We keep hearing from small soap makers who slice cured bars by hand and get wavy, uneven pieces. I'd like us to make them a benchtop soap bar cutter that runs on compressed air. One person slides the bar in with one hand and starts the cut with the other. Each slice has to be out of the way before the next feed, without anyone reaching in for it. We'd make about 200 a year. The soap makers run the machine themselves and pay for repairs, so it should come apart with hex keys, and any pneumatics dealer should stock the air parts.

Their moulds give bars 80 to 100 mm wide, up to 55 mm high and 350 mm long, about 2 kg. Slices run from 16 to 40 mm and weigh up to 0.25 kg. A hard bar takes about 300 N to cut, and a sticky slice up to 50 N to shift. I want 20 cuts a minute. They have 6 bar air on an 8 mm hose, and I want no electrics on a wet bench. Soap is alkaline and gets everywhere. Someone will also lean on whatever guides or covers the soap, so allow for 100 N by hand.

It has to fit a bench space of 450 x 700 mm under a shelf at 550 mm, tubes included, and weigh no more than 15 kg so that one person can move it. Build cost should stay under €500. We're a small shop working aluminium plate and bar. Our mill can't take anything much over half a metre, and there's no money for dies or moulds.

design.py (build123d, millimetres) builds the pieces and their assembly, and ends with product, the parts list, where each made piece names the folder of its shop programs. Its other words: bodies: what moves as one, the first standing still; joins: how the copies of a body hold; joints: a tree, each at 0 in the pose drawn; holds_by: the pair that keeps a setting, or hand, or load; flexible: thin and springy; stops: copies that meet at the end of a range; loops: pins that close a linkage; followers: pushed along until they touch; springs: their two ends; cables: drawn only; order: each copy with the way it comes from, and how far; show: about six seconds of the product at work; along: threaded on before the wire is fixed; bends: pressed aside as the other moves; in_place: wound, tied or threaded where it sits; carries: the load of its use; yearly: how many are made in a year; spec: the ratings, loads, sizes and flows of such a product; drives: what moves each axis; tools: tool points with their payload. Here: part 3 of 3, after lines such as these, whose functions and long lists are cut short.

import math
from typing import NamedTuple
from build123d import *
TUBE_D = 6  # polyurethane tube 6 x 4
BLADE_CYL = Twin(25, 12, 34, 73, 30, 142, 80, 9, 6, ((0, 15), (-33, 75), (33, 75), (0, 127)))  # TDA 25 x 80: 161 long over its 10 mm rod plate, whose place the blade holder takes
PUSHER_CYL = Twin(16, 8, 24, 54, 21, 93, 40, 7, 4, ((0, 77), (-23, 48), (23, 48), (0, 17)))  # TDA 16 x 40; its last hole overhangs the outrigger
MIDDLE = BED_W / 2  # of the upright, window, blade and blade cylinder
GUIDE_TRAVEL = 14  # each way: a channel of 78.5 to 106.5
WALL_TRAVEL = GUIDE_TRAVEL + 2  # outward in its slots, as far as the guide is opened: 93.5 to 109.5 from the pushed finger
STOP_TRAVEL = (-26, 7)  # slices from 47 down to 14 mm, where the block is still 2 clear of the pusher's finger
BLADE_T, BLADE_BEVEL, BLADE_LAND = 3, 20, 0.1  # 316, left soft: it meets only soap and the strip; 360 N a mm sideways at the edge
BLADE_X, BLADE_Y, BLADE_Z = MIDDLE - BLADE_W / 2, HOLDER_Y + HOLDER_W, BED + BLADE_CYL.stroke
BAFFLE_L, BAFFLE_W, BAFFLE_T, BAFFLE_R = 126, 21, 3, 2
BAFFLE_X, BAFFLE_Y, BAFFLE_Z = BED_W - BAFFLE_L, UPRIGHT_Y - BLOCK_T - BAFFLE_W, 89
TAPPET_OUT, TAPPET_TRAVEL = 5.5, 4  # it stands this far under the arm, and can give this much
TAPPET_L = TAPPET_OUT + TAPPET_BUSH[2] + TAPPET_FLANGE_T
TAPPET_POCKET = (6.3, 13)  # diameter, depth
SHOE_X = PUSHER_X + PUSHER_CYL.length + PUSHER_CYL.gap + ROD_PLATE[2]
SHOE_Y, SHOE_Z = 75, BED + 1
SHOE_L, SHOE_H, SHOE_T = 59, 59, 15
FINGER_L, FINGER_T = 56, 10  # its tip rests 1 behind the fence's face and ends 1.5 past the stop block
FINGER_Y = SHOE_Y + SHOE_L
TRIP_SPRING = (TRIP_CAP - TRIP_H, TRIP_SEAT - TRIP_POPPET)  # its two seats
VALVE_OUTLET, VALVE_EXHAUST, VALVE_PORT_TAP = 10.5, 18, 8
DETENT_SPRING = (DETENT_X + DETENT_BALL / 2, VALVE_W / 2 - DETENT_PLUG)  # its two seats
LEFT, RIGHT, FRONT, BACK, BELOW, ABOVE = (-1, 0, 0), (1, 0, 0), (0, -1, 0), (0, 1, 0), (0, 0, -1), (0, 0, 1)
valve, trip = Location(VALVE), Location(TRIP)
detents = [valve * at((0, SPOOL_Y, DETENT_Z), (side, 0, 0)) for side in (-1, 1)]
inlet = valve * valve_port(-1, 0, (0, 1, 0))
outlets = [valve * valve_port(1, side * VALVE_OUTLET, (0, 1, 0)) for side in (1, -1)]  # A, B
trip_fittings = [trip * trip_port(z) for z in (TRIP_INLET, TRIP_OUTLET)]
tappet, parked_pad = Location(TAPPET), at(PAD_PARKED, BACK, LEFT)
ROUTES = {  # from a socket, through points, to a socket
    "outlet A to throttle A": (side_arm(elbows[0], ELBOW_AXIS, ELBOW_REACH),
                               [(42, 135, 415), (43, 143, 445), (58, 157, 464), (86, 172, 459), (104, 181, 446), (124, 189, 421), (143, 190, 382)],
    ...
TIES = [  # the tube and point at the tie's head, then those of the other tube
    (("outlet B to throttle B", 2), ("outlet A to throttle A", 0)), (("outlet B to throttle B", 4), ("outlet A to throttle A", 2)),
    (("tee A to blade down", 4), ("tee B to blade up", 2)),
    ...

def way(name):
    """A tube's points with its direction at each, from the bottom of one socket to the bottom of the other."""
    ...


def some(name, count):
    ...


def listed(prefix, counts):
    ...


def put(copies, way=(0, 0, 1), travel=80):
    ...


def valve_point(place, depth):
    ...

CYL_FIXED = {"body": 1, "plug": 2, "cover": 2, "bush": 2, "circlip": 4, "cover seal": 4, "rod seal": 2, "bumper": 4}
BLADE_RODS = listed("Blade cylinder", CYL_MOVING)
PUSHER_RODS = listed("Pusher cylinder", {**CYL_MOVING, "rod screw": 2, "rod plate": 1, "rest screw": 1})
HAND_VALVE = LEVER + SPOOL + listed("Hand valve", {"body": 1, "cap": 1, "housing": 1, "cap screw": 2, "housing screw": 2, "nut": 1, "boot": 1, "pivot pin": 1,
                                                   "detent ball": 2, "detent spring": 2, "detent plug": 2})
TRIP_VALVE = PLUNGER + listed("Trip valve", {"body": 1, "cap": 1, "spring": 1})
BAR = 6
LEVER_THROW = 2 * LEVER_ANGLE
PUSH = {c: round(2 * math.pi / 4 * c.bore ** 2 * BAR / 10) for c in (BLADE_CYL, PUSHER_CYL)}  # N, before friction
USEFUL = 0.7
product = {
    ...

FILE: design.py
    "followers": [
        {"joint": "trip", "between": ["Trip valve plunger-1", "Tappet-1"], "toward": -1},
        {"joint": "tappet", "between": ["Tappet-1", "Trip valve plunger-1"], "toward": -1},
        {"joint": "left detent", "between": ["Hand valve detent ball-1", "Hand valve spool-1"], "toward": -1},
        {"joint": "right detent", "between": ["Hand valve detent ball-2", "Hand valve spool-1"], "toward": -1},
    ],
    "springs": [
        {"copy": "Tappet spring-1", "from": ["blade slide", valve_point(tappet, TAPPET_L + TAPPET_TRAVEL)], "to": ["tappet", valve_point(tappet, TAPPET_L - TAPPET_POCKET[1])]},
        {"copy": "Trip valve spring-1", "from": ["frame", valve_point(trip, TRIP_SPRING[0])], "to": ["plunger", valve_point(trip, TRIP_SPRING[1])]},
        *({"copy": copy, "from": ["frame", valve_point(side, DETENT_SPRING[1])], "to": [body, valve_point(side, DETENT_SPRING[0])]}
          for copy, body, side in zip(some("Hand valve detent spring", 2), ("left detent", "right detent"), detents)),
    ],
    "bends": [["Hand valve boot-1", "Hand valve lever-1"], ["Hand valve boot-1", "Hand valve grip-1"]],
    "stops": [
        {"joint": "blade", "at": 0, "between": ["Blade cylinder piston-1", "Blade cylinder bumper-1"]},
        {"joint": "blade", "at": BLADE_CYL.stroke, "between": ["Blade cylinder piston-1", "Blade cylinder bumper-3"]},
        {"joint": "pusher", "at": 0, "between": ["Pusher cylinder piston-1", "Pusher cylinder bumper-1"]},
        {"joint": "pusher", "at": PUSHER_CYL.stroke, "between": ["Pusher cylinder piston-1", "Pusher cylinder bumper-3"]},
        *({"joint": "width", "at": end, "between": ["Guide bar-1", "Guide screw-1"]} for end in (-GUIDE_TRAVEL, GUIDE_TRAVEL)),
        *({"joint": "wall", "at": end, "between": ["Tray wall-1", "Wall screw-1"]} for end in (0, WALL_TRAVEL)),
        *({"joint": "thickness", "at": end, "between": ["Stop block-1", "Stop screw-1"]} for end in STOP_TRAVEL),
    ],
    "drives": [  # rated: 70 % of the force at 6 bar; the speed, both ways, is as the throttles and the orifice set it; without air the blade may sink
        {"joint": "blade", "by": ["Blade cylinder body-1", "Blade cylinder rod-1"], "rated": round(USEFUL * PUSH[BLADE_CYL]), "peak": PUSH[BLADE_CYL], "speed": 200, "brake": False},
        {"joint": "pusher", "by": ["Pusher cylinder body-1", "Pusher cylinder rod-1"], "rated": round(USEFUL * PUSH[PUSHER_CYL]), "peak": PUSH[PUSHER_CYL], "speed": 200, "brake": False},
    ],
    "tools": [
        {"on": "Blade-1", "at": (MIDDLE, BLADE_Y, BLADE_Z), "payload_kg": 0.25},  # a slice that clings to the blade
        {"on": "Pusher finger-1", "at": (SHOE_X + FINGER_L, FINGER_Y + FINGER_T / 2, SHOE_Z + SHOE_H / 2), "payload_kg": 0.25},
    ],
    # The only supply is air: 4 to 6 bar, about 42 l/min of free air at 30 cuts a minute, from an 8 mm hose at the inlet fitting. There are no electrics.
    # A lockable 3/2 shut-off valve, supplied loose, goes in that hose off the machine and vents it.
    # Lever down, outlet A: in-line throttle A, tee A, the blade cylinder's rear port, and through the trip valve and the orifice the pusher's rear port.
    # Lever up, outlet B: in-line throttle B, tee B, both cylinders' front ports. The pusher's rear port vents at the trip valve.
    # Each stroke is metered on its exhaust: the cut by throttle B, the blade's return by throttle A, the push by the throttle on the pusher, its return by the orifice.
    # There is no guard and no two-hand control: a hand can reach the moving blade through the window and from the tray, and the holder comes down to 4 over the baffle.
    "cables": [{"d": TUBE_D, "finish": "#1238c8 plastic", "through": [["frame", tuple(point), tuple(along)] for point, along in way(name)]} for name in ROUTES],
    "order": [
        {"put": ["Base-1"]},
        put(["Dowel-1", "Dowel-2", "Cutting strip-1"]),
        put("Upright-1"),  # base and upright lie on their flush left edges until the foot screws are in
        put(some("Foot screw", 4), BELOW, 40),
        put(["Dowel-3", "Dowel-4"], LEFT),
        put("Outrigger-1", LEFT),
        put(some("Outrigger screw", 2), LEFT, 120),
        {"group": "shoe", "steps": [{"put": ["Pusher shoe-1"]}, put("Pusher finger-1", BACK), put(some("Finger screw", 2), BACK)]},
        {"group": "pusher", "steps": [{"put": listed("Pusher cylinder", CYL_FIXED) + PUSHER_RODS}, put("@shoe", RIGHT), put(some("Shoe screw", 2), RIGHT)]},
        put("@pusher"),
        put(some("Pusher screw", 3)),
        {"group": "striker", "steps": [{"put": ["Striker arm-1"]}, put("Tappet spring-1", BELOW), put("Tappet-1", BELOW), put("Tappet bush-1", BELOW)]},
        {"group": "head", "steps": [{"put": listed("Blade cylinder", CYL_FIXED) + BLADE_RODS}, put("Blade holder-1", BELOW), put(some("Holder screw", 2), BELOW),
                                    put("@striker"), put(["Washer-3", "Washer-4"]), put(some("Striker screw", 2)),
                                    put("Blade-1", BACK), put(some("Blade screw", 5), BACK)]},
        put("@head", FRONT),
        put(some("Cylinder screw", 4), FRONT),
        put(some("Baffle dowel", 2), FRONT),
        put("Baffle block-1", FRONT),
        put(some("Block screw", 2), FRONT),
        put("Baffle-1", FRONT),
        put("Baffle screw-1", FRONT),
        put(["Fence-1", "Guide bar-1"], BACK, 460),
        put("Blanking screw-1"),
        put("Tray wall-1", RIGHT),
        put(["Fence washer-1", "Wide fence washer-1", *some("Guide washer", 2), *some("Washer", 2)]),
        put([*some("Fence screw", 2), *some("Guide screw", 2), *some("Wall screw", 2)]),
        put("Stop block-1", FRONT, 130),
        put("Clamp plate-1"),
        put("Lock washer-1"),
        put("Stop screw-1"),
        put("Trip spacer-1", LEFT),
        put(some("Spacer washer", 2), LEFT),
        put(some("Spacer screw", 2), LEFT),
        {"group": "trip valve", "steps": [{"put": TRIP_VALVE}, put(["Trip fitting-1", "Trip collar-1"], BACK), put(["Trip fitting-2", "Trip collar-2"], BACK)]},
        put("@trip valve", LEFT),
        put(some("Trip screw", 2), LEFT),
        {"group": "hand valve", "steps": [{"put": HAND_VALVE}, put(["Inlet fitting-1", "Inlet collar-1"], LEFT), put(some("Silencer", 2), LEFT),
                                          put(["Elbow stud-1", "Elbow seal-1", "Elbow-1"], RIGHT), put(["Elbow stud-2", "Elbow seal-2", "Elbow-2"], RIGHT)]},
        put("@hand valve", FRONT),
        put(some("Valve screw", 2), FRONT),
        put(["Port fitting-1", "Port collar-1"], RIGHT),
        put(["Port fitting-2", "Port collar-2"], RIGHT),
        put(["Orifice fitting-1", "Orifice collar-1"], BACK, 30),
        put(["Throttle stud-1", "Throttle seal-1", "Throttle-1", "Throttle needle-1", "Throttle collar-1"], BACK, 20),
        put([*some("Long sleeve", 2), *some("Short sleeve", 2)], BACK),
        # Each throttle is joined to its tee on the bench, and the two go on as one: their link tube is too short to be bent in afterwards
        put(["Tee-1", "In-line throttle-1", "In-line throttle needle-1"], BACK),
        put(["Tee-2", "In-line throttle-2", "In-line throttle needle-2"], BACK),
        put([*some("Long lug screw", 2), *some("Short lug screw", 2)], BACK),
        put("Finger pad-1", BACK),
        put(some("Pad screw", 2), BACK),
        {"put": some("Cable tie", len(TIES)), "in_place": "tied"},
    ],
    "show": [
        {"move": {"lever": LEVER_THROW}, "seconds": 0.6},
        {"move": {"blade": BLADE_CYL.stroke}, "seconds": 1.4},
        {"move": {"pusher": PUSHER_CYL.stroke}, "seconds": 1},
        {"move": {"lever": 0}, "seconds": 0.6},
        {"move": {"blade": 0, "pusher": 0}, "seconds": 1.4},
        {"move": {"thickness": -20, "width": 10, "wall": 10}, "seconds": 0.7},
        {"move": {"thickness": 0, "width": 0, "wall": 0}, "seconds": 0.7},
    ],
    "carries": [{"on": ["Base-1"], "newtons": 20}],  # a 2 kg bar of soap
    "spec": {
        "grams": 13000,
        "work": [{"drive": "blade", "by": "fluid", "out": "blade", "travel": BLADE_CYL.stroke, "newtons": 300, "rated": PUSH[BLADE_CYL]},
                 {"drive": "pusher", "by": "fluid", "out": "pusher", "travel": PUSHER_CYL.stroke, "newtons": 50, "rated": PUSH[PUSHER_CYL]}],
        "loads": [{"on": "Blade-1", "newtons": PUSH[BLADE_CYL], "way": (0, 0, 1), "at": (MIDDLE, BLADE_Y + BLADE_T / 2, BLADE_Z)},
                  {"on": "Blade-1", "newtons": 200, "way": FRONT, "at": (MIDDLE, BLADE_Y + BLADE_T / 2, BLADE_Z + 4)},  # the bevel shoves the bar back against bed and hand
                  {"on": "Pusher finger-1", "newtons": PUSH[PUSHER_CYL], "way": LEFT, "at": (SHOE_X + FINGER_L, FINGER_Y + FINGER_T / 2, SHOE_Z + SHOE_H / 2)},
                  {"on": "Baffle-1", "newtons": 100, "way": BELOW, "at": (BAFFLE_X + 5, BAFFLE_Y + BAFFLE_W - 7, BAFFLE_Z + BAFFLE_T)}],  # a hand on its free end
        "flows": [
            {"of": "air", "bar": BAR, "in": valve_point(inlet, -VALVE_PORT_TAP + 2), "out": valve_point(outlets[0], 0), "open": {"lever": LEVER_THROW}, "shut": {"lever": 0}},
            {"of": "air", "bar": BAR, "in": valve_point(inlet, -VALVE_PORT_TAP + 2), "out": valve_point(outlets[1], 0), "open": {"lever": 0}, "shut": {"lever": LEVER_THROW}},
            {"of": "air", "bar": BAR, "in": valve_point(trip_fittings[0], 0), "out": valve_point(trip_fittings[1], 0), "open": {"blade": BLADE_CYL.stroke}, "shut": {"blade": 0}},
        ],
    },
}
